We sell science kits to primary schools and need a small globe and sun model that shows day and night.
Pupils build it themselves, light the sun and turn the globe by hand, so it has to survive both.

1. Volume is 20,000 kits a year. Factory cost should stay within 5 dollars a kit, without cells.
2. The globe is at least 50 mm across. Its axis leans 23.5 degrees from upright, within 2 degrees.
3. A finger turns the globe through full circles with no more than 0.5 N at the equator. It stays where it is left.
4. A lamp in the sun points within 5 mm of the globe's centre. One side of the globe is lit and the other dark, and places all over the globe pass from night into day as it turns.
5. Power comes from two AA cells (IEC R6, 13.5 to 14.5 mm across, 49.2 to 50.5 mm long). They stay in when the kit is turned over. The lamp takes no more than 20 mA.
6. Pupils can see how the switch opens and closes the circuit. It moves with 1 to 5 N, stays at either end, and bears a 10 N push against either end.
7. A child puts the kit together without tools, soldering or wet glue.
8. A 10 N push straight down on the globe neither tips the kit nor pulls it apart.
9. In use it stays within 190 x 90 mm of desk, leads included, and 115 mm of height.
10. The unbuilt kit packs into a box measuring 130 x 80 x 80 mm inside.
11. It weighs no more than 75 g without cells, to keep postage down.
12. It is used in dry classrooms only.

---

## What a pupil does to it

The worst load is the 10 N push down on the globe. With the axis leaning 23.5 degrees, 10 × cos 23.5° = 9.2 N runs along the axis and 4 N across it. The switch takes 10 N at its tip. Turning loads are tiny.

The box limits any flat piece to 130 x 80 mm. The cost aim rules out a geared motor, which would also take the turning away from the pupil. A finger does the work.

## Holding a leaning ball

One pin from below would be cheapest. Its hole in the globe is 13.8 mm deep, centred 21.6 mm from the globe's centre, so 4 N across the axis makes 86 N mm. On a 2 mm pin that presses the hole's wall with about 1.5 MPa, too much for a light foam. Two pivots take 2 N each and cut this to about 0.6 MPa.

So a C-shaped arc carries a pivot at each pole. Its ring runs from 32.5 to 42.5 mm radius, centred 3.7 mm behind the axis. The globe clears it by 4.2 mm at the tips and more elsewhere.

The arc stands across the base, so that the axis leans across the light. In line with the light and with the north leaning away, places above about 41° N would stay dark, and leaning it the other way would only move the loss south.

The arc's stem is 6.8 mm to one side of the base's long middle line, which puts the globe's centre on that line, in front of the lamp. The centre is at x = -33.7 mm from the base's middle. The base ends at -54, so a push straight down on its top lands 20 mm inside the edge.

## Flat boards that lock

A moulded frame would need several large cavities. Six pieces of 3 mm plywood, nested on one sheet and laser-cut, need no tooling and pack flat. In a dry classroom they need no coating. Base, arc, brace, sun and two pivot plates share one thickness.

Sheet thickness varies, so the slots don't rely on it. They are 3.1 mm wide, narrowed to 2.86 mm between small round ribs. Sheet of 2.9 to 3.1 mm is then 0.04 to 0.24 mm tight on the ribs, and at most just touches the flanks. Slots in the base are 0.08 mm shorter than their tabs. Tabs stop 0.3 mm above the table.

Arc and brace halve into each other and enter a cross-shaped slot. The brace gives the arc a foot 22 mm wide across its plane, where the sheet alone offers 3 mm. I estimate 60 N to press the pair home, so the child pushes on the stem.

The pivot plates halve onto the arc's tips. The notch floors meet 8.5 mm behind the axis, which sets the holes in line. At the lower tip, 9.2 N × 8.5 mm = 78 N mm bears on a prong 3 mm thick and 3.2 mm deep at its root: about 15 MPa, roughly half of what common plywood bears. The notch's square corner and the press fit add to that, so the tips need a load test before release.

## A globe light enough to post

A 57 mm ball holds 97 cm³. In beech that is 97 × 0.7 = 68 g, nearly the whole 75 g. Self-skinning polyurethane foam is far lighter. It is moulded in one piece; the mould parts at the equator, and a core pin forms the hole in each pole.

The holes are 1.6 mm wide for 2 mm steel pins, so the foam grips. Each pin stops on the floor of its hole, which centres the globe. The pins are cold-headed and nickel-plated.

An LDPE collar, moulded with a 1.9 mm bore, is pressed on each pin over a rolled knurl. The lower collar carries the weight on its plate; the upper one leaves 0.4 mm of end play. The pins run in 2.5 mm holes. Even for a 30 g globe, friction at the equator is about 0.4 × 0.3 N × 2.75/28.5 = 0.01 N.

## Light from 74 mm away

The lamp is a bought 5 mm white LED. Its dome stands 73.6 mm from the globe's centre, so the globe fills 2 × asin(28.5/73.6) = 46 degrees. A 45 degree beam covers nearly all of it with little waste.

The LED's legs measure 3.08 mm over their corners and are pushed through a 3 mm hole in the plywood sun. Bent down behind it, they keep the flange against the wood. A bought two-way socket pushes onto them, so the child needn't solder.

## Cells and a switch in plain sight

Two cells end to end are 101 mm long, almost the whole base. Side by side they fit a tray of 33 x 61 mm across the base, in front of the sun.

A bought slide switch would be cheaper but hides its contacts. Here a steel blade, 28 mm from pivot to tip, turns on a rivet inside the tray's end wall. It swings 90 degrees and wipes in behind a sprung bronze contact, which joins the two cells. A bought curved washer presses on it with 40 N. Friction is about 2 × 0.2 × 40 × 2.8 = 45 N mm, or about 1.6 N at the tip, so it should stay at any angle.

The tray is injection-moulded ABS, which foam tape sticks to well. Cells snap through a 13.4 mm gap between a central divider and curved wings. Windows in the floor let tool blades form the wings; slides form the end walls.

The inside length is 57.4 mm. A rivet head takes 2.4 mm and the spring's seat 0.6 mm, which leaves the spring 3.9 to 5.2 mm. Coiled from 0.6 mm stainless wire, it gives 5.7 to 4.7 N there. Blade, contact and brass lead tags are stamped in progressive dies, which 20,000 a year can carry. Tubular brass rivets are bought.

## Putting it together

The factory solders the leads to their tags, threads them out through the tray's end wall, rivets tags, springs, contact and blade in place, and latches the leads into the socket.

The child then:
1. slides the brace into the arc and presses both into the base, with the arc's back over the nearer long edge (the slot would take them other ways round too);
2. puts a plate and a collar on each pin, and pushes the pins into the poles;
3. presses both plates onto the arc;
4. sticks down the tape pad and the tray;
5. presses in the sun, fits the LED, bends its legs and adds the socket, with a finger against the lens;
6. fits the cells.

## Against the brief

1. **Cost:** not costed; all pieces, packing and factory work have to be priced against the 5 dollars before release. Hand turning, untooled boards and bought electrical parts serve it. The visible switch works against it: I estimate 1.60 dollars for the holder's made pieces.
2. **Globe and axis:** met, 57 mm against 50, and 23.5 degrees, to which the pins' play can add asin(0.5/75) = 0.4 degrees of the 2 allowed.
3. **Turning:** about 0.01 N by the sum above, but to be tested: nothing on a pin stops its collar, so a child may press the collars on without end play. The pin must get a shoulder that stops the collar in its place. Staying put is to be tested too; it needs a well-balanced globe.
4. **Light:** the lamp is set to point 3.1 mm below the centre. A tilt of 1.3 degrees could use up the other 1.9 mm, so the aim is to be tested. Day everywhere is missed. So near a lamp, only about 31% of the surface is lit. The light reaches acos(28.5/73.6) = 67 degrees from its middle, which lies 2 degrees south of the equator, so day reaches about 65° north and 69° south. The buyer should say whether the caps beyond may stay dark.
5. **Cells and current:** the length range is met, with 3.9 mm left for the spring at 50.5 mm and 5.2 mm at 49.2 mm. The thickest cells have less than 0.1 mm of side play between divider and wall, so their fit is to be tested. Holding cells upside down is to be tested, since the thinnest overlap the gap by only 0.1 mm. Moulding tolerance can use up either margin, so the bays' width and the lips' reach have to be worked out with it. The 20 mA is missed in part. There is no resistor, so it holds for an LED that drops 3.2 V; one that drops 3.0 V may take about 40 mA from fresh cells. There is no fuse either, so only alkaline or zinc-carbon cells may be used. Even those can burn a finger if the lamp's bare legs touch, so before release a resettable fuse must go between the two cells, where room has to be found for it. A resistor in one lead must hold the current to 20 mA; its size has to be worked out for the LED with the lowest drop, and it dims the lamp. When the legs touch, it may pass too little to trip the fuse, so how hot the resistor then gets is to be checked. The model still lacks both fuse and resistor.
6. **Switch:** in view, met. The force, about 1.6 N by the sum above, rests on an assumed friction of 0.2 and is to be tested, as is staying at either end. The blade's heel reaches about 100 MPa under 10 N at its open stop, below its yield. The plastic stops under that push, and contact wear, are to be tested.
7. **Assembly:** no tools, solder or wet glue, met; the only adhesive is tape. Whether small hands can press in the stand, at about 60 N, is to be tested. So is the socket's grip: its type is made for posts 0.64 mm square, and the LED's legs are 0.5 mm. The LED's grip in the wood is just a few newtons, hence the bent legs.
8. **Push on the globe:** tipping met for a push up to 20 mm from the globe's top. On its outer side, up to 28.5 mm out, 10 N can tip the kit, so the base must grow about 9 mm at that end. The grip of foam and collars is to be tested; I estimate 13 N for a pin in foam. A sideways push is another matter: with cells, about 0.5 N at globe height tips the kit, so the base should be steadied.
9. **Space in use:** met, about 150 x 78 x 100 mm of the 190 x 90 x 115 mm allowed. Globe, arc, tray and leads overhang the 108 x 62 mm base.
10. **Box:** met. Three large boards, at most 108 mm long, and the globe stack to 66 mm of the 80 mm, and the tray fits beside the globe.
11. **Mass:** estimated at 50 g, to be weighed.
12. **Dry use:** met; nothing is sealed.

design.py (build123d, millimetres) builds the pieces and their assembly, and ends with product, the parts list, where each made piece names the folder of its shop programs. Its other words: bodies: what moves as one, the first standing still; joins: how the copies of a body hold; joints: a tree, each at 0 in the pose drawn; holds_by: the pair that keeps a setting, or hand, or load; flexible: thin and springy; stops: copies that meet at the end of a range; cables: drawn only; order: each copy with the way it comes from, and how far; show: about six seconds of the product at work; bends: pressed aside as the other moves; yearly: how many are made in a year; spec: the ratings, loads, sizes and flows of such a product.

FILE: design.py
"""Day and night globe: a plywood kit with a foam globe, an LED sun and a switched holder for two AA cells."""
from math import asin, degrees, radians, tan

from build123d import *


PLY = 3
TIGHT = 0.08  # slots are this much shorter than their tabs, which holds in sheet of any thickness
EASE = 0.1  # slots are this much wider than the sheet
CRUSH, CRUSH_R = 0.07, 1  # round ribs in the slots bite this far into each face
TAB_SHORT = 0.3  # tabs end this far above the base's underside
BASE_L, BASE_W, BASE_R = 108, 62, 2
STEM_Y, STEM_W, STEM_TAB = -6.8, 22, 16  # the arc stands across the base, with the globe's centre at y = 0
BRACE_H, BRACE_R = 13.5, 2.5
HALVING = BRACE_H / 2  # where the slots of arc and brace meet
ARC_IN, ARC_OUT, ARC_TIP_R = 32.5, 42.5, 2
ARC_MID = (ARC_IN + ARC_OUT) / 2
ARC_BACK = 3.7  # from the globe's axis to the arc's tips, which clear the collars by 0.95
PLATE_W, PLATE_NOSE, PLATE_TAIL, PLATE_R = 10, 4, 13, 2.5
PIVOT_HOLE = 2.5  # running fit in wood
NOTCH = 8.5  # from the axis to where the notches of plate and arc meet
SUN_X, SUN_Z = 48.5, 58.5
SUN_HOLE = 3  # only the corners of the LED's legs bite in it, by 0.04
RAYS, SCALLOP_R, SCALLOP_AT, RAY_TIP_R = 8, 14.5, 36.2, 0.4
SUN_STEM_W, FOOT_W, FOOT_H, FOOT_R = 21, 42, 12, 5
SUN_TAB, SUN_TAB_PITCH = 6.5, 21

# Globe and pivots
GLOBE_D, GLOBE_X, GLOBE_Z, LEAN = 57, -33.7, 61.6, 23.5
SEAM_W, SEAM_H = 0.6, 0.2
PIN_D, HEAD_D, HEAD_H, HEAD_GAP = 2, 4.2, 1.4, 0.7
PIN_L, POINT_L, POINT_D = 25, 0.8, 1.5  # a blunt end with a lead-in
PIN_AT = ARC_MID + PLY / 2 + HEAD_GAP  # from the globe's centre to the underside of a head
POLE_D, POLE_DEPTH = 1.6, GLOBE_D / 2 - PIN_AT + PIN_L  # each pin seats on the floor of its hole
COLLAR_D, COLLAR_L, COLLAR_BORE, END_PLAY = 5.5, 3, 1.9, 0.4
KNURL_FROM, KNURL_TO = HEAD_GAP + PLY + END_PLAY, HEAD_GAP + PLY + COLLAR_L  # on the pin, inside the collar

# Holder: each bay takes an IEC R6 (AA) cell, 14.5 x 50.5 at most; the kit comes without cells.
# The cell snaps in through a gap of 13.4 between the divider and the lips of two wings.
# It has no fuse, and is for alkaline or zinc-carbon cells only.
# Circuit: cell, plus eyelet, red lead, LED, black lead, spring, cell, plus eyelet, washer, blade, contact, spring.
HOLDER_X, HOLDER_Y = 28.5, 1.4
PAD_W, PAD_L, PAD_T = 24, 50, 1
TRAY_W, TRAY_L, TRAY_H, TRAY_R, DRAFT = 33, 61, 15.5, 4, 1
FLOOR, FLOOR_R, END = 1.5, 0.4, 1.8
CELL_X, CELL_Z, BAY_R = 7.7, 8.9, 7.3
WING_FROM, WING_TO, WING_H, WING_R, WAIST_H, GAP_H = 8, 24.8, 12.8, 3, 5.3, 7
DIVIDER_T, DIVIDER_WAIST, DIVIDER_PEAK = 0.9, 11, 20  # it rises to the wings' height between 11 and 20 from the middle
WINDOW_X = 13.1  # floor windows under the wings
FLOOR_HOLE = 2.5
RECESS_D, RECESS = 7.5, 0.7
KEY_D, KEY_X, KEY_Z, KEY_W, KEY_TOP, KEY_WEB = 3.8, 2.3, 4, 1.9, 7.5, 1.2
EYELET_D, EYELET_BORE, EYELET_HEAD, EYELET_HEAD_H, EYELET_HOLE = 3, 2.2, 5.5, 1.2, 3.2
STACK = 1.2  # between each eyelet's head and the wall
PETALS, PETAL_R, PETAL_W = 6, 3.2, 1.6
# The spring is free in the empty bay, 11.1 long; a cell presses it to between 3.9 and 5.2, with 5.7 to 4.7 N
WIRE, EYE_R, COIL_R, TOP_R, COIL_PITCH, COIL_HALVES = 0.6, 1.95, 4.15, 3.25, 3, 7
TAG_T, TAG_W, TAG_ANGLE, TAG_REACH, TAG_HOLE = 0.6, 2.6, 40, 6.5, 1  # the small hole lies over a keyhole
BOSS_H = STACK - TAG_T  # under the plus tag

# Knife switch on the far wall; angles are from the upright, positive toward the contact
BLADE_T, BLADE_W, BLADE_L, BLADE_POSE, BLADE_OPEN = 0.6, 6.5, 28, -13, -30
RIB_FROM, RIB_TO, RIB_W, RIB_H, RIB_R = 11, 23, 2.5, 0.4, 0.3
WASHER_D, WASHER_T, WASHER_H = 6, 0.3, 0.75  # drawn free; the eyelet presses it to 0.6, with about 40 N
HEEL_X, HEEL_W, HEEL_L = 2.5, 4, 6.6  # hangs plumb when the blade is fully open
STOP_W, STOP_H, STOP_DROP = 2.2, 1.2, 2.6
SEAT_R, SEAT_H = 4.5, 0.35  # the blade is 0.25 thicker than this gap, and lifts the contact by as much
LEDGE_X, LEDGE_W = 3.4, 1  # two ledges under the contact's foot
CONTACT_T, FINGER_X, FINGER_W, FINGER_H = 0.25, 8.4, 2.8, 3.2
LIP_ANGLE, LIP_R, LIP_L = 35, 0.8, 1.4
BLADE_SHUT = 90 - degrees(asin((SEAT_R + BLADE_W / 2) / (2 * CELL_X)))

# Two-way socket of the XH type; its 2.5 pitch is drawn at the legs' 2.54
LED_D, LED_H, FLANGE_D, FLANGE_H = 5, 8.6, 5.8, 1
LEG, LEG_PITCH, ANODE_L, CATHODE_L, LEG_BEND, DROOP, ROLL = 0.5, 2.54, 33, 30.5, 3.5, 12, -25
SOCKET_AT, SOCKET_W, SOCKET_H, SOCKET_L, SOCKET_DROP = 18, 5.7, 4.1, 7.75, 0.7
CAVITY_W, CAVITY_H, LATCH_W, LATCH_L, LEAD_D = 1.9, 3, 1, 3.5, 1.6

SLOPE = tan(radians(DRAFT))
UP = (Align.CENTER, Align.MIN)
STEM = Pos(GLOBE_X, STEM_Y) * Rot(Z=90)  # a quarter turn, so that the axis leans across the light
AXIS = STEM * Pos(-STEM_Y, 0, GLOBE_Z) * Rot(Y=-LEAN)
HOLDER = Pos(HOLDER_X, HOLDER_Y, PLY + PAD_T)
FAR_WALL = Pos(0, TRAY_L / 2 - END, CELL_Z) * Rot(X=90 - DRAFT)  # inner face, z into the bay
NEAR_WALL = Rot(Z=180) * FAR_WALL
PLUS, MINUS = Pos(CELL_X, 0), Pos(-CELL_X, 0)
WAYS = [Pos(-LEG_PITCH / 2, 0), Pos(LEG_PITCH / 2, 0)]  # anode, cathode
LAMP = Plane((SUN_X, 0, SUN_Z), x_dir=(0, -1, 0), z_dir=(-1, 0, 0)).location
SOCKET = LAMP * Pos(0, 0, -LEG_BEND) * Rot(X=-DROOP) * Pos(0, 0, -SOCKET_AT) * Rot(Z=ROLL)


def near(shape, *points):
    """The corners of a sketch that lie nearest to the points."""
    return [shape.vertices().sort_by_distance(p)[0] for p in points]


def tab(width):
    """A tab that ends inside the base, with rounded corners that lead it in."""
    with Locations((0, TAB_SHORT)):
        RectangleRounded(width, 2 * PLY, 0.5, align=UP)


def slot(length, ribs=2):
    """A slot for the sheet, along x, with pairs of crush ribs. An open notch is one half of it."""
    with BuildSketch() as opening:
        Rectangle(length, PLY + EASE)
        with GridLocations(length / ribs, PLY + 2 * (CRUSH_R - CRUSH), ribs, 2):
            Circle(CRUSH_R, mode=Mode.SUBTRACT)
    return opening.sketch


def make_base():
    with BuildPart() as base:
        with BuildSketch():
            RectangleRounded(BASE_L, BASE_W, BASE_R)
            with Locations((GLOBE_X, STEM_Y)):
                add(slot(STEM_TAB - TIGHT), mode=Mode.SUBTRACT)
                add(slot(STEM_TAB - TIGHT), rotation=90, mode=Mode.SUBTRACT)
            with Locations((SUN_X + PLY / 2, 0)), GridLocations(0, SUN_TAB_PITCH, 1, 2):
                add(slot(SUN_TAB - TIGHT), rotation=90, mode=Mode.SUBTRACT)
        extrude(amount=PLY)
    return base.part


def make_arc():
    ring = Pos(-STEM_Y, GLOBE_Z) * Rot(Z=LEAN) * Pos(-ARC_BACK, 0)
    with BuildPart() as arc:
        with BuildSketch() as outline:
            with Locations(ring):
                Circle(ARC_OUT)
                Rectangle(ARC_OUT, 2 * ARC_OUT, align=(Align.MIN, Align.CENTER), mode=Mode.SUBTRACT)
            with Locations((0, PLY)):
                Rectangle(STEM_W, GLOBE_Z - ARC_MID, align=UP)
            with Locations(ring):
                Circle(ARC_IN, mode=Mode.SUBTRACT)
            tips = [(ring * Pos(0, r)).position for r in (ARC_IN, ARC_OUT, -ARC_IN, -ARC_OUT)]
            fillet(near(outline, *tips, *[(x, GLOBE_Z - ARC_OUT) for x in (-STEM_W / 2, STEM_W / 2)]), ARC_TIP_R)
            tab(STEM_TAB)
            add(slot(2 * (PLY + HALVING)), rotation=90, mode=Mode.SUBTRACT)
            with Locations(ring), GridLocations(0, 2 * ARC_MID, 1, 2):
                add(slot(2 * (NOTCH - ARC_BACK), ribs=4), mode=Mode.SUBTRACT)
        extrude(amount=PLY)
    return arc.part


def make_brace():
    with BuildPart() as brace:
        with BuildSketch() as outline:
            with Locations((0, PLY)):
                Rectangle(STEM_W, BRACE_H, align=UP)
            tab(STEM_TAB)
            with Locations((0, PLY + BRACE_H)):
                add(slot(2 * (BRACE_H - HALVING)), rotation=90, mode=Mode.SUBTRACT)
            fillet(outline.vertices().group_by(Axis.Y)[-1], BRACE_R)
        extrude(amount=PLY)
    return brace.part


def make_pivot_plate():
    with BuildPart() as plate:
        with BuildSketch() as outline:
            with Locations((-PLATE_TAIL, 0)):
                Rectangle(PLATE_TAIL + PLATE_NOSE, PLATE_W, align=(Align.MIN, Align.CENTER))
                add(slot(2 * (PLATE_TAIL - NOTCH), ribs=4), mode=Mode.SUBTRACT)
            fillet(outline.vertices().group_by(Axis.X)[-1], PLATE_R)
            fillet(outline.vertices().group_by(Axis.X)[0], 0.5)
            Circle(PIVOT_HOLE / 2, mode=Mode.SUBTRACT)
        extrude(amount=PLY)
    return plate.part


def make_sun():
    shoulder = PLY + FOOT_H
    with BuildPart() as sun:
        with BuildSketch() as outline:
            with Locations((0, SUN_Z)):
                Circle(SCALLOP_AT - SCALLOP_R / 3)
                with PolarLocations(SCALLOP_AT, RAYS, 180 / RAYS):
                    Circle(SCALLOP_R, mode=Mode.SUBTRACT)
            fillet(outline.vertices().sort_by_distance((0, SUN_Z))[-RAYS:], RAY_TIP_R)
            with Locations((0, PLY)):
                Rectangle(SUN_STEM_W, SUN_Z, align=UP)
                Rectangle(FOOT_W, FOOT_H, align=UP)
            fillet(outline.vertices().filter_by_position(Axis.Y, shoulder - 0.1, shoulder + 0.1), FOOT_R)
            fillet(outline.vertices().group_by(Axis.Y)[0], 1)
            with GridLocations(SUN_TAB_PITCH, 0, 2, 1):
                tab(SUN_TAB)
            with Locations((0, SUN_Z)):
                Circle(SUN_HOLE / 2, mode=Mode.SUBTRACT)
        extrude(amount=PLY)
    return sun.part


def make_globe():
    with BuildPart() as globe:
        Sphere(GLOBE_D / 2)
        Cylinder(GLOBE_D / 2 + SEAM_H, SEAM_W)
        with Locations(Pos(Z=GLOBE_D / 2), Rot(X=180) * Pos(Z=GLOBE_D / 2)):
            Hole(POLE_D / 2, POLE_DEPTH)
    return globe.part


def make_pin():
    with BuildPart() as pin:
        with BuildSketch(Plane.XZ) as half:
            Polygon((0, -PIN_L), (POINT_D / 2, -PIN_L), (PIN_D / 2, POINT_L - PIN_L), (PIN_D / 2, 0),
                    (HEAD_D / 2, 0), (HEAD_D / 2, HEAD_H), (0, HEAD_H), align=None)
            fillet(near(half, (HEAD_D / 2, HEAD_H)), 0.9)
            fillet(near(half, (HEAD_D / 2, 0)), 0.4)
            fillet(near(half, (PIN_D / 2, 0)), 0.2)
        revolve(axis=Axis.Z)
    return pin.part


def make_collar():
    with BuildPart() as collar:
        with BuildSketch():
            Circle(COLLAR_D / 2)
        extrude(amount=COLLAR_L, taper=DRAFT)
        fillet(collar.edges().sort_by(Axis.Z)[-1], 0.5)
        Hole(COLLAR_BORE / 2)
    return collar.part


def make_pad():
    with BuildPart() as pad:
        with BuildSketch():
            RectangleRounded(PAD_W, PAD_L, 2)
        extrude(amount=PAD_T)
    return pad.part


def bay(r, lean):
    """The section round both cells at radius r from their axes; its walls lean in by lean, going up."""
    with BuildSketch() as section:
        Trapezoid(2 * (CELL_X + r + CELL_Z * tan(radians(lean))), CELL_Z, 90 - lean, align=UP)
        with Locations((0, CELL_Z)):
            SlotCenterToCenter(2 * CELL_X, 2 * r)
    return section.sketch


def windows():
    """The rooms under the four wings, open through the floor."""
    with BuildPart() as room:
        with BuildSketch(Plane.XZ):
            add(bay(BAY_R, DRAFT))
            Trapezoid(2 * WINDOW_X, TRAY_H + 5, 93, align=UP, mode=Mode.SUBTRACT)
            Rectangle(TRAY_W, WING_H, align=UP, mode=Mode.INTERSECT)
        extrude(amount=TRAY_L / 2, both=True)
        with BuildSketch(Plane.YZ), GridLocations(WING_FROM + WING_TO, 0, 2, 1):
            Trapezoid(WING_TO - WING_FROM + 2, TRAY_H, 87, align=UP)
        extrude(amount=TRAY_W, both=True, mode=Mode.INTERSECT)
    return room.part


def wall_holes():
    """Eyelet holes with their recesses in both end walls, and two keyholes for the leads in the near one."""
    with BuildPart() as holes:
        for d, z in ((EYELET_HOLE, BOSS_H), (RECESS_D, RECESS - END)):
            with BuildSketch(FAR_WALL * Pos(Z=z), NEAR_WALL * Pos(Z=z)), Locations(PLUS, MINUS):
                Circle(d / 2)
            extrude(amount=-2 * END, taper=-1.5 * DRAFT)
        with BuildSketch(NEAR_WALL), Locations((0, KEY_Z - CELL_Z)):
            with GridLocations(2 * KEY_X, 0, 2, 1):
                Circle(KEY_D / 2)
            with GridLocations(KEY_W + KEY_WEB, 0, 2, 1):
                Rectangle(KEY_W, KEY_TOP - KEY_Z, align=UP)
            Rectangle(KEY_WEB, TRAY_H, mode=Mode.SUBTRACT)
        extrude(amount=2 * END, dir=(0, -1, 0))
    return holes.part


def divider():
    """The rib between the bays. It stands between the two tags, and ends short of the switch."""
    start, root = END / 2 - TRAY_L / 2, FLOOR / 2
    with BuildPart() as rib:
        with BuildSketch(Plane.YZ) as elevation:
            Polygon((start, root), (WING_TO + 0.4, root), (WING_TO, WING_H), (DIVIDER_PEAK, WING_H), (DIVIDER_WAIST, WAIST_H),
                    (-DIVIDER_WAIST, WAIST_H), (-DIVIDER_PEAK, WING_H), (start, WING_H), align=None)
            fillet(elevation.vertices().filter_by_position(Axis.Y, WAIST_H - 1, TRAY_H).sort_by(Axis.X)[1:], 1.5)
        extrude(amount=DIVIDER_T, both=True)
        with BuildSketch(Plane.XZ):
            Trapezoid(DIVIDER_T + WING_H * SLOPE, TRAY_H, 90 - DRAFT / 2, align=UP)
        extrude(amount=TRAY_L / 2, both=True, mode=Mode.INTERSECT)
    return rib.part


def tray_room():
    """All that is open between the end walls: above the floor, and round the side walls with their wings."""
    with BuildPart() as sides:
        with BuildSketch(Plane.XZ):
            add(bay(TRAY_W / 2 - CELL_X, DRAFT))
            add(bay(BAY_R, -DRAFT), mode=Mode.SUBTRACT)
        extrude(amount=TRAY_L / 2, both=True)
        with BuildSketch(Plane.YZ) as elevation:
            Polygon((0, 0), (TRAY_L / 2, 0), (TRAY_L / 2, GAP_H), (WING_TO, GAP_H), (WING_TO - 0.4, WING_H),
                    (WING_FROM + 1.5, WING_H), (WING_FROM, WAIST_H), (0, WAIST_H), align=None)
            fillet(elevation.vertices().group_by(Axis.Y)[-1], WING_R)
            fillet(near(elevation, (WING_FROM, WAIST_H), (WING_TO, GAP_H)), 0.8)
            mirror(about=Plane.YZ)
        extrude(amount=TRAY_W, both=True, mode=Mode.INTERSECT)
    with BuildPart() as room:
        with BuildSketch(Plane.YZ) as between:
            with Locations((0, FLOOR)):
                Trapezoid(TRAY_L - 2 * END + 2 * (TRAY_H + FLOOR - CELL_Z) * SLOPE, TRAY_H, 90 + DRAFT, align=UP)
            fillet(between.vertices().group_by(Axis.Y)[0], FLOOR_R)
        extrude(amount=TRAY_W, both=True)
        add(sides.part, mode=Mode.SUBTRACT)
    return room.part


def make_tray():
    with BuildPart() as tray:
        with BuildSketch(Plane.XZ) as end:
            Trapezoid(TRAY_W, TRAY_H, 90 - DRAFT, align=UP)
            fillet(end.vertices().group_by(Axis.Y)[-1], TRAY_R)
        extrude(amount=TRAY_L / 2, both=True)
        add(tray_room(), mode=Mode.SUBTRACT)
        add(divider())
        # Boss under the plus tag
        with BuildSketch(NEAR_WALL * PLUS):
            Circle(EYELET_HEAD / 2)
            Trapezoid(EYELET_HEAD + 2 * CELL_Z * SLOPE, CELL_Z, 90 - DRAFT, align=(Align.CENTER, Align.MAX))
        extrude(amount=BOSS_H)
        # Seat of the contact; the shut blade lands along its sloping edge
        top = Vector(SEAT_R, 0).rotate(Axis.Z, BLADE_SHUT)
        low = top.Y - (FINGER_X - top.X) / tan(radians(BLADE_SHUT))
        with BuildSketch(FAR_WALL * MINUS):
            Circle(SEAT_R)
            Polygon((-SEAT_R - CELL_Z * SLOPE, -CELL_Z), (FINGER_X + (CELL_Z + low) * SLOPE, -CELL_Z), (FINGER_X, low),
                    (top.X, top.Y), (-SEAT_R, 0), align=None)
        extrude(amount=SEAT_H)
        # Ledges that the contact's foot stands on, one each side of its eyelet, so that it can't turn
        with BuildSketch(FAR_WALL * MINUS), Locations((-LEDGE_X, -CELL_Z), (LEDGE_X, -CELL_Z)):
            Trapezoid(LEDGE_W + 2 * SEAT_R * SLOPE, CELL_Z - SEAT_R, 90 - DRAFT, align=UP)
        extrude(amount=STOP_H)
        # Block that the open blade's heel lies against
        with BuildSketch(FAR_WALL * PLUS), Locations((CELL_Z * SLOPE - HEEL_X, -CELL_Z)):
            Trapezoid(STOP_W, CELL_Z - STOP_DROP, 90 - DRAFT, align=(Align.MAX, Align.MIN))
        extrude(amount=STOP_H)
        with Locations(PLUS, MINUS):
            Hole(FLOOR_HOLE / 2)
        add([windows(), wall_holes()], mode=Mode.SUBTRACT)
    return tray.part


def make_eyelet():
    """A tubular rivet, split into petals that curl back onto the recess's floor."""
    floor, bore, wall = RECESS - END, EYELET_BORE / 2, (EYELET_D - EYELET_BORE) / 2
    with BuildPart() as eyelet:
        with BuildSketch(Plane.XZ), Locations(((bore + PETAL_R) / 2, floor)):
            Circle((PETAL_R - bore) / 2)
            Circle((PETAL_R - bore) / 2 - wall, mode=Mode.SUBTRACT)
            Rectangle(PETAL_R, PETAL_R, align=UP, mode=Mode.SUBTRACT)
        revolve(axis=Axis.Z)
        with BuildSketch(), PolarLocations(0, PETALS, 90):
            Rectangle(2 * PETAL_R, PETAL_W, align=(Align.MIN, Align.CENTER))
        extrude(amount=-2 * END, mode=Mode.INTERSECT)
        with BuildSketch(Plane.XZ) as half:
            with Locations((bore, STACK)):
                Rectangle(EYELET_HEAD / 2 - bore, EYELET_HEAD_H, align=Align.MIN)
            fillet(half.vertices().group_by(Axis.Y)[-1], 0.7)  # the rolled head is drawn solid
            with Locations((bore, floor)):
                Rectangle(wall, STACK - floor, align=Align.MIN)
        revolve(axis=Axis.Z)
    return eyelet.part


def coils():
    """The spring from its eye to its tip, as arcs of (degrees, radius, pitch)."""
    step = (COIL_R - TOP_R) / COIL_HALVES
    return [(90, EYE_R, 0), (180, EYE_R, 0), (180, (EYE_R + COIL_R) / 2, 0), (180, COIL_R, 0),
            *[(180, COIL_R - (k + 0.5) * step, COIL_PITCH) for k in range(COIL_HALVES)], (180, TOP_R, 0), (90, TOP_R, 0)]


def make_spring():
    points, angle = [Vector(0, EYE_R, WIRE / 2)], 90
    for turn, r, pitch in coils():
        centre = points[-1] - Vector(r, 0).rotate(Axis.Z, angle)
        points += [centre + Vector(r, 0, pitch * a / 360).rotate(Axis.Z, angle + a) for a in range(30, turn + 1, 30)]
        angle += turn
    with BuildPart() as spring:
        with BuildLine():
            path = Spline(points)
        with BuildSketch(Plane(path @ 0, z_dir=path % 0)):
            Circle(WIRE / 2)
        sweep()
    return spring.part


def make_tag():
    """A lead is soldered into the small hole before riveting; the joint lies free in the keyhole, and the lead runs straight out."""
    with BuildPart() as tag:
        with BuildSketch() as outline:
            Circle(EYELET_HEAD / 2)
            with Locations((TAG_REACH / 2, 0)):
                SlotCenterToCenter(TAG_REACH, TAG_W)
            fillet(near(outline, (EYELET_HEAD / 2, TAG_W / 2), (EYELET_HEAD / 2, -TAG_W / 2)), 0.5)
        extrude(amount=TAG_T)
        Hole(EYELET_HOLE / 2)
        with Locations((TAG_REACH, 0)):
            Hole(TAG_HOLE / 2)
    return tag.part


def blade_outline():
    with BuildSketch() as outline:
        with Locations((0, (BLADE_L - BLADE_W / 2) / 2)):
            SlotOverall(BLADE_L + BLADE_W / 2, BLADE_W, rotation=90)
        with Locations(Rot(Z=DRAFT - BLADE_OPEN) * Pos(-HEEL_X, 0)):
            Rectangle(HEEL_W, HEEL_L, align=(Align.MIN, Align.MAX))
        fillet(outline.vertices().sort_by(Axis.Y)[:4], 0.4)
    return outline.sketch

def make_blade():
    with BuildPart() as blade:
        extrude(blade_outline(), BLADE_T)
        for z, mode in ((BLADE_T, Mode.ADD), (0, Mode.SUBTRACT)):  # stiffening rib
            with BuildSketch(Plane.XY.offset(z)), Locations((0, (RIB_FROM + RIB_TO) / 2)):
                SlotOverall(RIB_TO - RIB_FROM + 2 * RIB_H, RIB_W + 2 * RIB_H, rotation=90)
            extrude(amount=RIB_H, taper=45, mode=mode)
        rib = blade.edges().filter_by_position(Axis.Y, RIB_FROM - 1, RIB_TO + 1).filter_by_position(Axis.X, -RIB_W, RIB_W)
        fillet(rib.filter_by(Plane.XY), RIB_R)
        Hole(EYELET_HOLE / 2)
    return blade.part

def make_washer():
    """A curved spring washer: its rim stands on the blade, its crown bears on the eyelet's head."""
    with BuildPart() as washer:
        with BuildSketch(Plane.XZ):
            with BuildLine():
                bow = SagittaArc((-WASHER_D / 2, 0), (WASHER_D / 2, 0), WASHER_H - WASHER_T)
            with Locations(bow.arc_center):
                Circle(bow.radius + WASHER_T)
                Circle(bow.radius, mode=Mode.SUBTRACT)
        extrude(amount=WASHER_D, both=True)
        Cylinder(WASHER_D / 2, 4 * WASHER_H, mode=Mode.INTERSECT)
        Hole(EYELET_HOLE / 2)
    return washer.part


def contact_outline(height):
    """A ring with a straight foot under the spring, an arm that passes below the shut blade, and a finger that rises to that height."""
    left, right, arm = FINGER_X - FINGER_W / 2, FINGER_X + FINGER_W / 2, FINGER_W - SEAT_R
    with BuildSketch() as outline:
        Circle(SEAT_R)
        Polygon((-SEAT_R, 0), (-SEAT_R, -SEAT_R), (right, -SEAT_R), (right, height), (left, height), (left, arm), (0, arm), align=None)
        fillet(near(outline, (SEAT_R, arm), (left, arm), (right, -SEAT_R)), 1)
        fillet(near(outline, (-SEAT_R, -SEAT_R)), 0.5)
    return outline.sketch


def make_contact():
    with BuildPart() as contact:
        extrude(contact_outline(FINGER_H), CONTACT_T)
        Hole(EYELET_HOLE / 2)
        # The lip leads the blade in behind the finger
        root = contact.faces().filter_by(Axis.Y).sort_by(Axis.Y)[-1]
        revolve(root, Axis((0, FINGER_H, CONTACT_T + LIP_R), (1, 0, 0)), LIP_ANGLE)
        extrude(contact.faces().filter_by(GeomType.PLANE).sort_by(Axis.Y)[-1], LIP_L)
    return contact.part


def make_led():
    with BuildPart() as led:
        with BuildSketch(Plane.XZ) as half:
            Rectangle(LED_D / 2, LED_H, align=Align.MIN)
            fillet(near(half, (LED_D / 2, LED_H)), LED_D / 2 - 0.1)
            Rectangle(FLANGE_D / 2, FLANGE_H, align=Align.MIN)
        revolve(axis=Axis.Z)
        add(make_led_legs(), mode=Mode.SUBTRACT)
    return led.part


def make_led_legs():
    """Anode and cathode, a light push in the sun's hole. Bent down just behind it, they keep the flange against the wood."""
    with BuildPart() as legs:
        for side, length in zip(WAYS, (ANODE_L, CATHODE_L)):
            place = side.position.rotate(Axis.Z, ROLL)
            root, knee = place + Vector(0, 0, LED_H / 2), place + Vector(0, 0, -LEG_BEND)
            with BuildLine():
                FilletPolyline(root, knee, knee + Vector(0, 0, LEG_BEND - length).rotate(Axis.X, -DROOP), radius=5)
            with BuildSketch(Plane(root)):
                Rectangle(LEG, LEG, rotation=ROLL)
            sweep()
    return legs.part


def make_socket():
    with BuildPart() as socket:
        with BuildSketch(), Locations((0, -SOCKET_DROP)):
            RectangleRounded(SOCKET_W, SOCKET_H, 0.3)
            with Locations((0, SOCKET_H / 2)), GridLocations(SOCKET_W - 1.2, 0, 2, 1):
                Rectangle(0.6, 1.2)  # keying ribs
        extrude(amount=-SOCKET_L)
        with BuildSketch(Plane.XY.offset(-SOCKET_L)), Locations((0, -SOCKET_DROP - 0.3)):
            RectangleRounded(SOCKET_W + 1.6, SOCKET_H + 0.6, 0.3)  # finger flange
        extrude(amount=0.9)
        with BuildSketch(Plane.XY.offset(-1)), Locations((0, -SOCKET_DROP)), GridLocations(LEG_PITCH, 0, 2, 1):
            Rectangle(CAVITY_W, CAVITY_H)
        extrude(amount=-SOCKET_L, mode=Mode.SUBTRACT)
        with BuildSketch(), GridLocations(LEG_PITCH, 0, 2, 1):
            Rectangle(1, 1)
        extrude(amount=-1, mode=Mode.SUBTRACT)
        with BuildSketch(Plane.XZ), Locations((0, -SOCKET_L / 2)), GridLocations(LEG_PITCH, 0, 2, 1):
            Rectangle(LATCH_W, LATCH_L)  # windows for the contacts' latches
        extrude(amount=-SOCKET_H, mode=Mode.SUBTRACT)
    return socket.part


def make_socket_contact():
    with BuildPart() as contact:
        with BuildSketch(Plane.XY.offset(-1)):
            with Locations((0, -SOCKET_DROP)):
                Rectangle(CAVITY_W, CAVITY_H)
            Rectangle(LEG - 0.04, LEG - 0.04, mode=Mode.SUBTRACT)  # jaws that grip the leg
        extrude(amount=2 - SOCKET_L)
    return contact.part


FAR, NEAR = HOLDER * FAR_WALL, HOLDER * NEAR_WALL
POLES = [AXIS, AXIS * Rot(X=180)]
TAGS = [NEAR * PLUS * Pos(Z=BOSS_H) * Rot(Z=180 + TAG_ANGLE), NEAR * MINUS * Rot(Z=-TAG_ANGLE)]

if __name__ == "__main__":
    plate, pin, collar = make_pivot_plate(), make_pin(), make_collar()
    spring, tag, eyelet, socket_contact = make_spring(), make_tag(), make_eyelet(), make_socket_contact()
    assembly = Compound(children=[
        Pos() * make_base(),  # Base-1
        STEM * Pos(0, PLY / 2) * Rot(X=90) * make_arc(),  # Arc-1
        STEM * Pos(-PLY / 2, 0) * Plane.YZ.location * make_brace(),  # Brace-1
        Pos(SUN_X, 0) * Plane.YZ.location * make_sun(),  # Sun-1
        *[pole * Pos(Z=ARC_MID - PLY / 2) * plate for pole in POLES],  # Pivot plate
        AXIS * make_globe(),  # Globe-1
        *[pole * Pos(Z=PIN_AT) * pin for pole in POLES],  # Pin
        *[pole * Pos(Z=ARC_MID - PLY / 2 - play) * Rot(X=180) * collar for pole, play in zip(POLES, (END_PLAY, 0))],  # Collar
        HOLDER * Pos(Z=-PAD_T) * make_pad(),  # Pad-1
        HOLDER * make_tray(),  # Tray-1
        *[place * tag for place in TAGS],  # Tag
        *[wall * MINUS * Pos(Z=STACK - WIRE) * spring for wall in (NEAR, FAR)],  # Spring
        *[wall * PLUS * eyelet for wall in (NEAR, FAR)],  # Plus eyelet
        *[wall * MINUS * eyelet for wall in (NEAR, FAR)],  # Minus eyelet
        FAR * MINUS * Pos(Z=SEAT_H) * make_contact(),  # Contact-1
        FAR * PLUS * Rot(Z=BLADE_POSE) * make_blade(),  # Blade-1
        FAR * PLUS * Pos(Z=BLADE_T) * Rot(Z=BLADE_POSE + 90) * make_washer(),  # Spring washer-1
        LAMP * make_led(),  # LED-1
        LAMP * make_led_legs(),  # LED legs-1
        SOCKET * make_socket(),  # Socket-1
        *[SOCKET * side * socket_contact for side in WAYS],  # Socket contact
    ])


def at(place, x=0, y=0, z=0):
    return list((place * Pos(x, y, z)).position)


def way(place, x=0, y=0, z=0):
    return list((place * Pos(x, y, z)).position - place.position)


def lead(colour, tag, socket_way, side, loop):
    """From its tag, out through its keyhole and round the sun to its socket contact."""
    points = [(at(tag, TAG_REACH), way(tag, z=-1)), (at(HOLDER, side * KEY_X, -TRAY_L / 2, KEY_Z), [0, -1, -0.5]), *loop,
              (at(SOCKET * socket_way, 0, -1.2, 1 - SOCKET_L), way(SOCKET, z=1))]
    return {"d": LEAD_D, "finish": f"{colour} plastic", "through": [["frame", *p] for p in points]}


def pivot(k):
    """Plate and collar go onto a pin in the hand; then the pin is pushed into its pole until it seats."""
    steps = [{"put": [f"{piece}-{k}"], "from": way(POLES[k - 1], z=-1), "travel": PIN_L + 1} for piece in ("Pivot plate", "Collar")]
    return [{"group": f"pivot {k}", "steps": [{"put": [f"Pin-{k}"]}, *steps]},
            {"put": [f"@pivot {k}"], "from": way(POLES[k - 1], z=1), "travel": POLE_DEPTH + 1}]


def plywood(folder):
    return {"folder": folder, "material": "plywood", "finish": "plywood"}


EYELET = {"bought": "tubular rivet 3 x 5, head 5.5", "material": "brass", "finish": "brass", "set": True}
LAMP_UNIT, SOCKET_UNIT = "LED 5 mm white 3.2 V 20 mA, 45 degree beam", "2-way crimp socket, XH type, 2.5 mm pitch"
product = {
    "name": "Day and night globe kit",
    "yearly": 20000,
    "pieces": {
        "Base": plywood("base"), "Arc": plywood("arc"), "Brace": plywood("brace"), "Sun": plywood("sun"),
        "Pivot plate": plywood("pivot_plate"),
        "Globe": {"folder": "globe", "material": "foam", "finish": "#22a4dc plastic"},
        "Pin": {"folder": "pin", "material": "cold-heading steel C10C", "finish": "nickel"},
        "Collar": {"folder": "collar", "material": "LDPE", "finish": "#fa5a40 plastic"},
        "Pad": {"folder": "pad", "material": "foam", "finish": "white foam"},  # double-sided foam tape
        "Tray": {"folder": "tray", "material": "ABS", "finish": "black plastic"},
        "Spring": {"folder": "spring", "material": "stainless spring steel 301", "finish": "stainless steel", "flexible": True},
        "Contact": {"folder": "contact", "material": "phosphor bronze", "finish": "nickel", "flexible": True},
        "Blade": {"folder": "blade", "material": "steel DC01", "finish": "nickel"},
        "Spring washer": {"bought": "curved spring washer 3.2 x 6 x 0.3, nickel-plated, 40 N at 0.6 high", "material": "spring steel",
                          "finish": "nickel", "flexible": True},
        "Tag": {"folder": "tag", "material": "brass C260", "finish": "brass"},
        "Plus eyelet": EYELET, "Minus eyelet": EYELET,
        "LED": {"bought": LAMP_UNIT, "material": "epoxy", "finish": "clear"},
        "LED legs": {"bought": LAMP_UNIT, "material": "steel", "finish": "tin"},
        "Socket": {"bought": SOCKET_UNIT, "material": "PA6", "finish": "white plastic"},
        "Socket contact": {"bought": SOCKET_UNIT, "material": "phosphor bronze", "finish": "tin"},
    },
    "bodies": {"frame": ["Base-1"], "globe": ["Globe-1", "Pin-1", "Pin-2", "Collar-1", "Collar-2"], "blade": ["Blade-1"]},
    "joins": [
        *[[copy, "Base-1", "press"] for copy in ("Arc-1", "Brace-1", "Sun-1")],
        *[[copy, "Arc-1", "press"] for copy in ("Brace-1", "Pivot plate-1", "Pivot plate-2")],
        *[[f"Pin-{k}", copy, "press"] for k in (1, 2) for copy in ("Globe-1", f"Collar-{k}")],
        ["Pad-1", "Base-1", "glue"], ["Tray-1", "Pad-1", "glue"],  # the tape's own adhesive
        *[["Plus eyelet-1", copy, "stake"] for copy in ("Tray-1", "Tag-1")],
        ["Plus eyelet-2", "Tray-1", "stake"],
        *[["Minus eyelet-1", copy, "stake"] for copy in ("Tray-1", "Tag-2", "Spring-1")],
        *[["Minus eyelet-2", copy, "stake"] for copy in ("Tray-1", "Contact-1", "Spring-2")],
        ["LED-1", "LED legs-1", "glue"],  # the epoxy lens is cast on the legs
        ["LED legs-1", "Sun-1", "press"],
        *[["LED legs-1", f"Socket contact-{k}", "press"] for k in (1, 2)],  # plugged into spring jaws
    ],
    "joints": [
        {"name": "spin", "type": "hinge", "on": "frame", "moves": "globe", "at": at(AXIS), "axis": way(AXIS, z=1)},
        {"name": "switch", "type": "hinge", "on": "frame", "moves": "blade", "at": at(FAR * PLUS), "axis": way(FAR, z=1),
         "range": [BLADE_OPEN - BLADE_POSE, BLADE_SHUT - BLADE_POSE], "holds_by": ["Spring washer-1", "Blade-1"]},
    ],
    "stops": [{"joint": "switch", "at": angle - BLADE_POSE, "between": ["Blade-1", "Tray-1"]} for angle in (BLADE_OPEN, BLADE_SHUT)],
    "bends": [["Contact-1", "Blade-1"]],
    "cables": [
        lead("red", TAGS[0], WAYS[0], -1, [([38, -36, 4.5], [1, -0.1, 0.1]), ([64, -32, 15.2], [1, 0.55, 0.65]), ([84, -7, 40], [0.2, 0.9, 1])]),
        lead("black", TAGS[1], WAYS[1], 1, [([43, -38, 4.7], [1, -0.2, 0.2]), ([65.5, -33.5, 14.2], [1, 0.55, 0.55]), ([84, -8, 36.5], [0.2, 0.9, 1])]),
    ],
    "order": [
        {"put": ["Base-1"]},
        {"group": "stand", "steps": [{"put": ["Arc-1"]}, {"put": ["Brace-1"], "from": [0, 0, -1], "travel": 20}]},
        {"put": ["@stand"], "from": [0, 0, 1], "travel": 10},  # pressed on its stem, while it is still bare
        {"group": "earth", "steps": [{"put": ["Globe-1"]}, *pivot(1), *pivot(2)]},
        {"put": ["@earth"], "from": way(AXIS, 1), "travel": 40},  # pushed on by the noses of both plates
        {"group": "holder", "steps": [
            {"put": ["Tray-1"]},
            {"put": ["Tag-1", "Tag-2"], "from": [0, 0, 1], "travel": 20},  # with leads, threaded out before they get their socket
            {"put": ["Contact-1", "Blade-1"], "path": [way(FAR, z=1.5), [0, 0, 25]]},
            {"put": ["Spring washer-1"], "path": [way(FAR, z=1.5), [0, 0, 25]]},
            {"put": ["Spring-1", "Spring-2"], "from": [0, 0, 1], "travel": 20},
            {"put": ["Plus eyelet-1", "Minus eyelet-1"], "path": [way(NEAR, z=18), [0, 0, 20]]},
            {"put": ["Plus eyelet-2", "Minus eyelet-2"], "path": [way(FAR, z=18), [0, 0, 20]]}]},
        {"put": ["Pad-1"], "from": [0, 0, 1], "travel": 10},
        {"put": ["@holder"], "from": [0, 0, 1], "travel": 20},
        {"put": ["Sun-1"], "from": [0, 0, 1], "travel": 20},
        {"put": ["LED-1", "LED legs-1"], "path": [[-LEG_BEND, 0, 0], way(SOCKET, z=ANODE_L)]},  # goes in straight and is bent down after
        {"put": ["Socket-1", "Socket contact-1", "Socket contact-2"], "from": way(SOCKET, z=-1), "travel": 15},  # a finger backs the lens
    ],
    "show": [{"move": {"switch": BLADE_SHUT - BLADE_POSE}, "seconds": 1}, {"light": True, "seconds": 0.5},
             {"move": {"spin": 360}, "seconds": 4.5, "steady": True}],
    "spec": {"volts": 3, "watts": 0.06,
             "loads": [{"joint": "switch", "newtons": 10}, {"on": "Globe-1", "newtons": 10, "way": [0, 0, -1]}]},
}
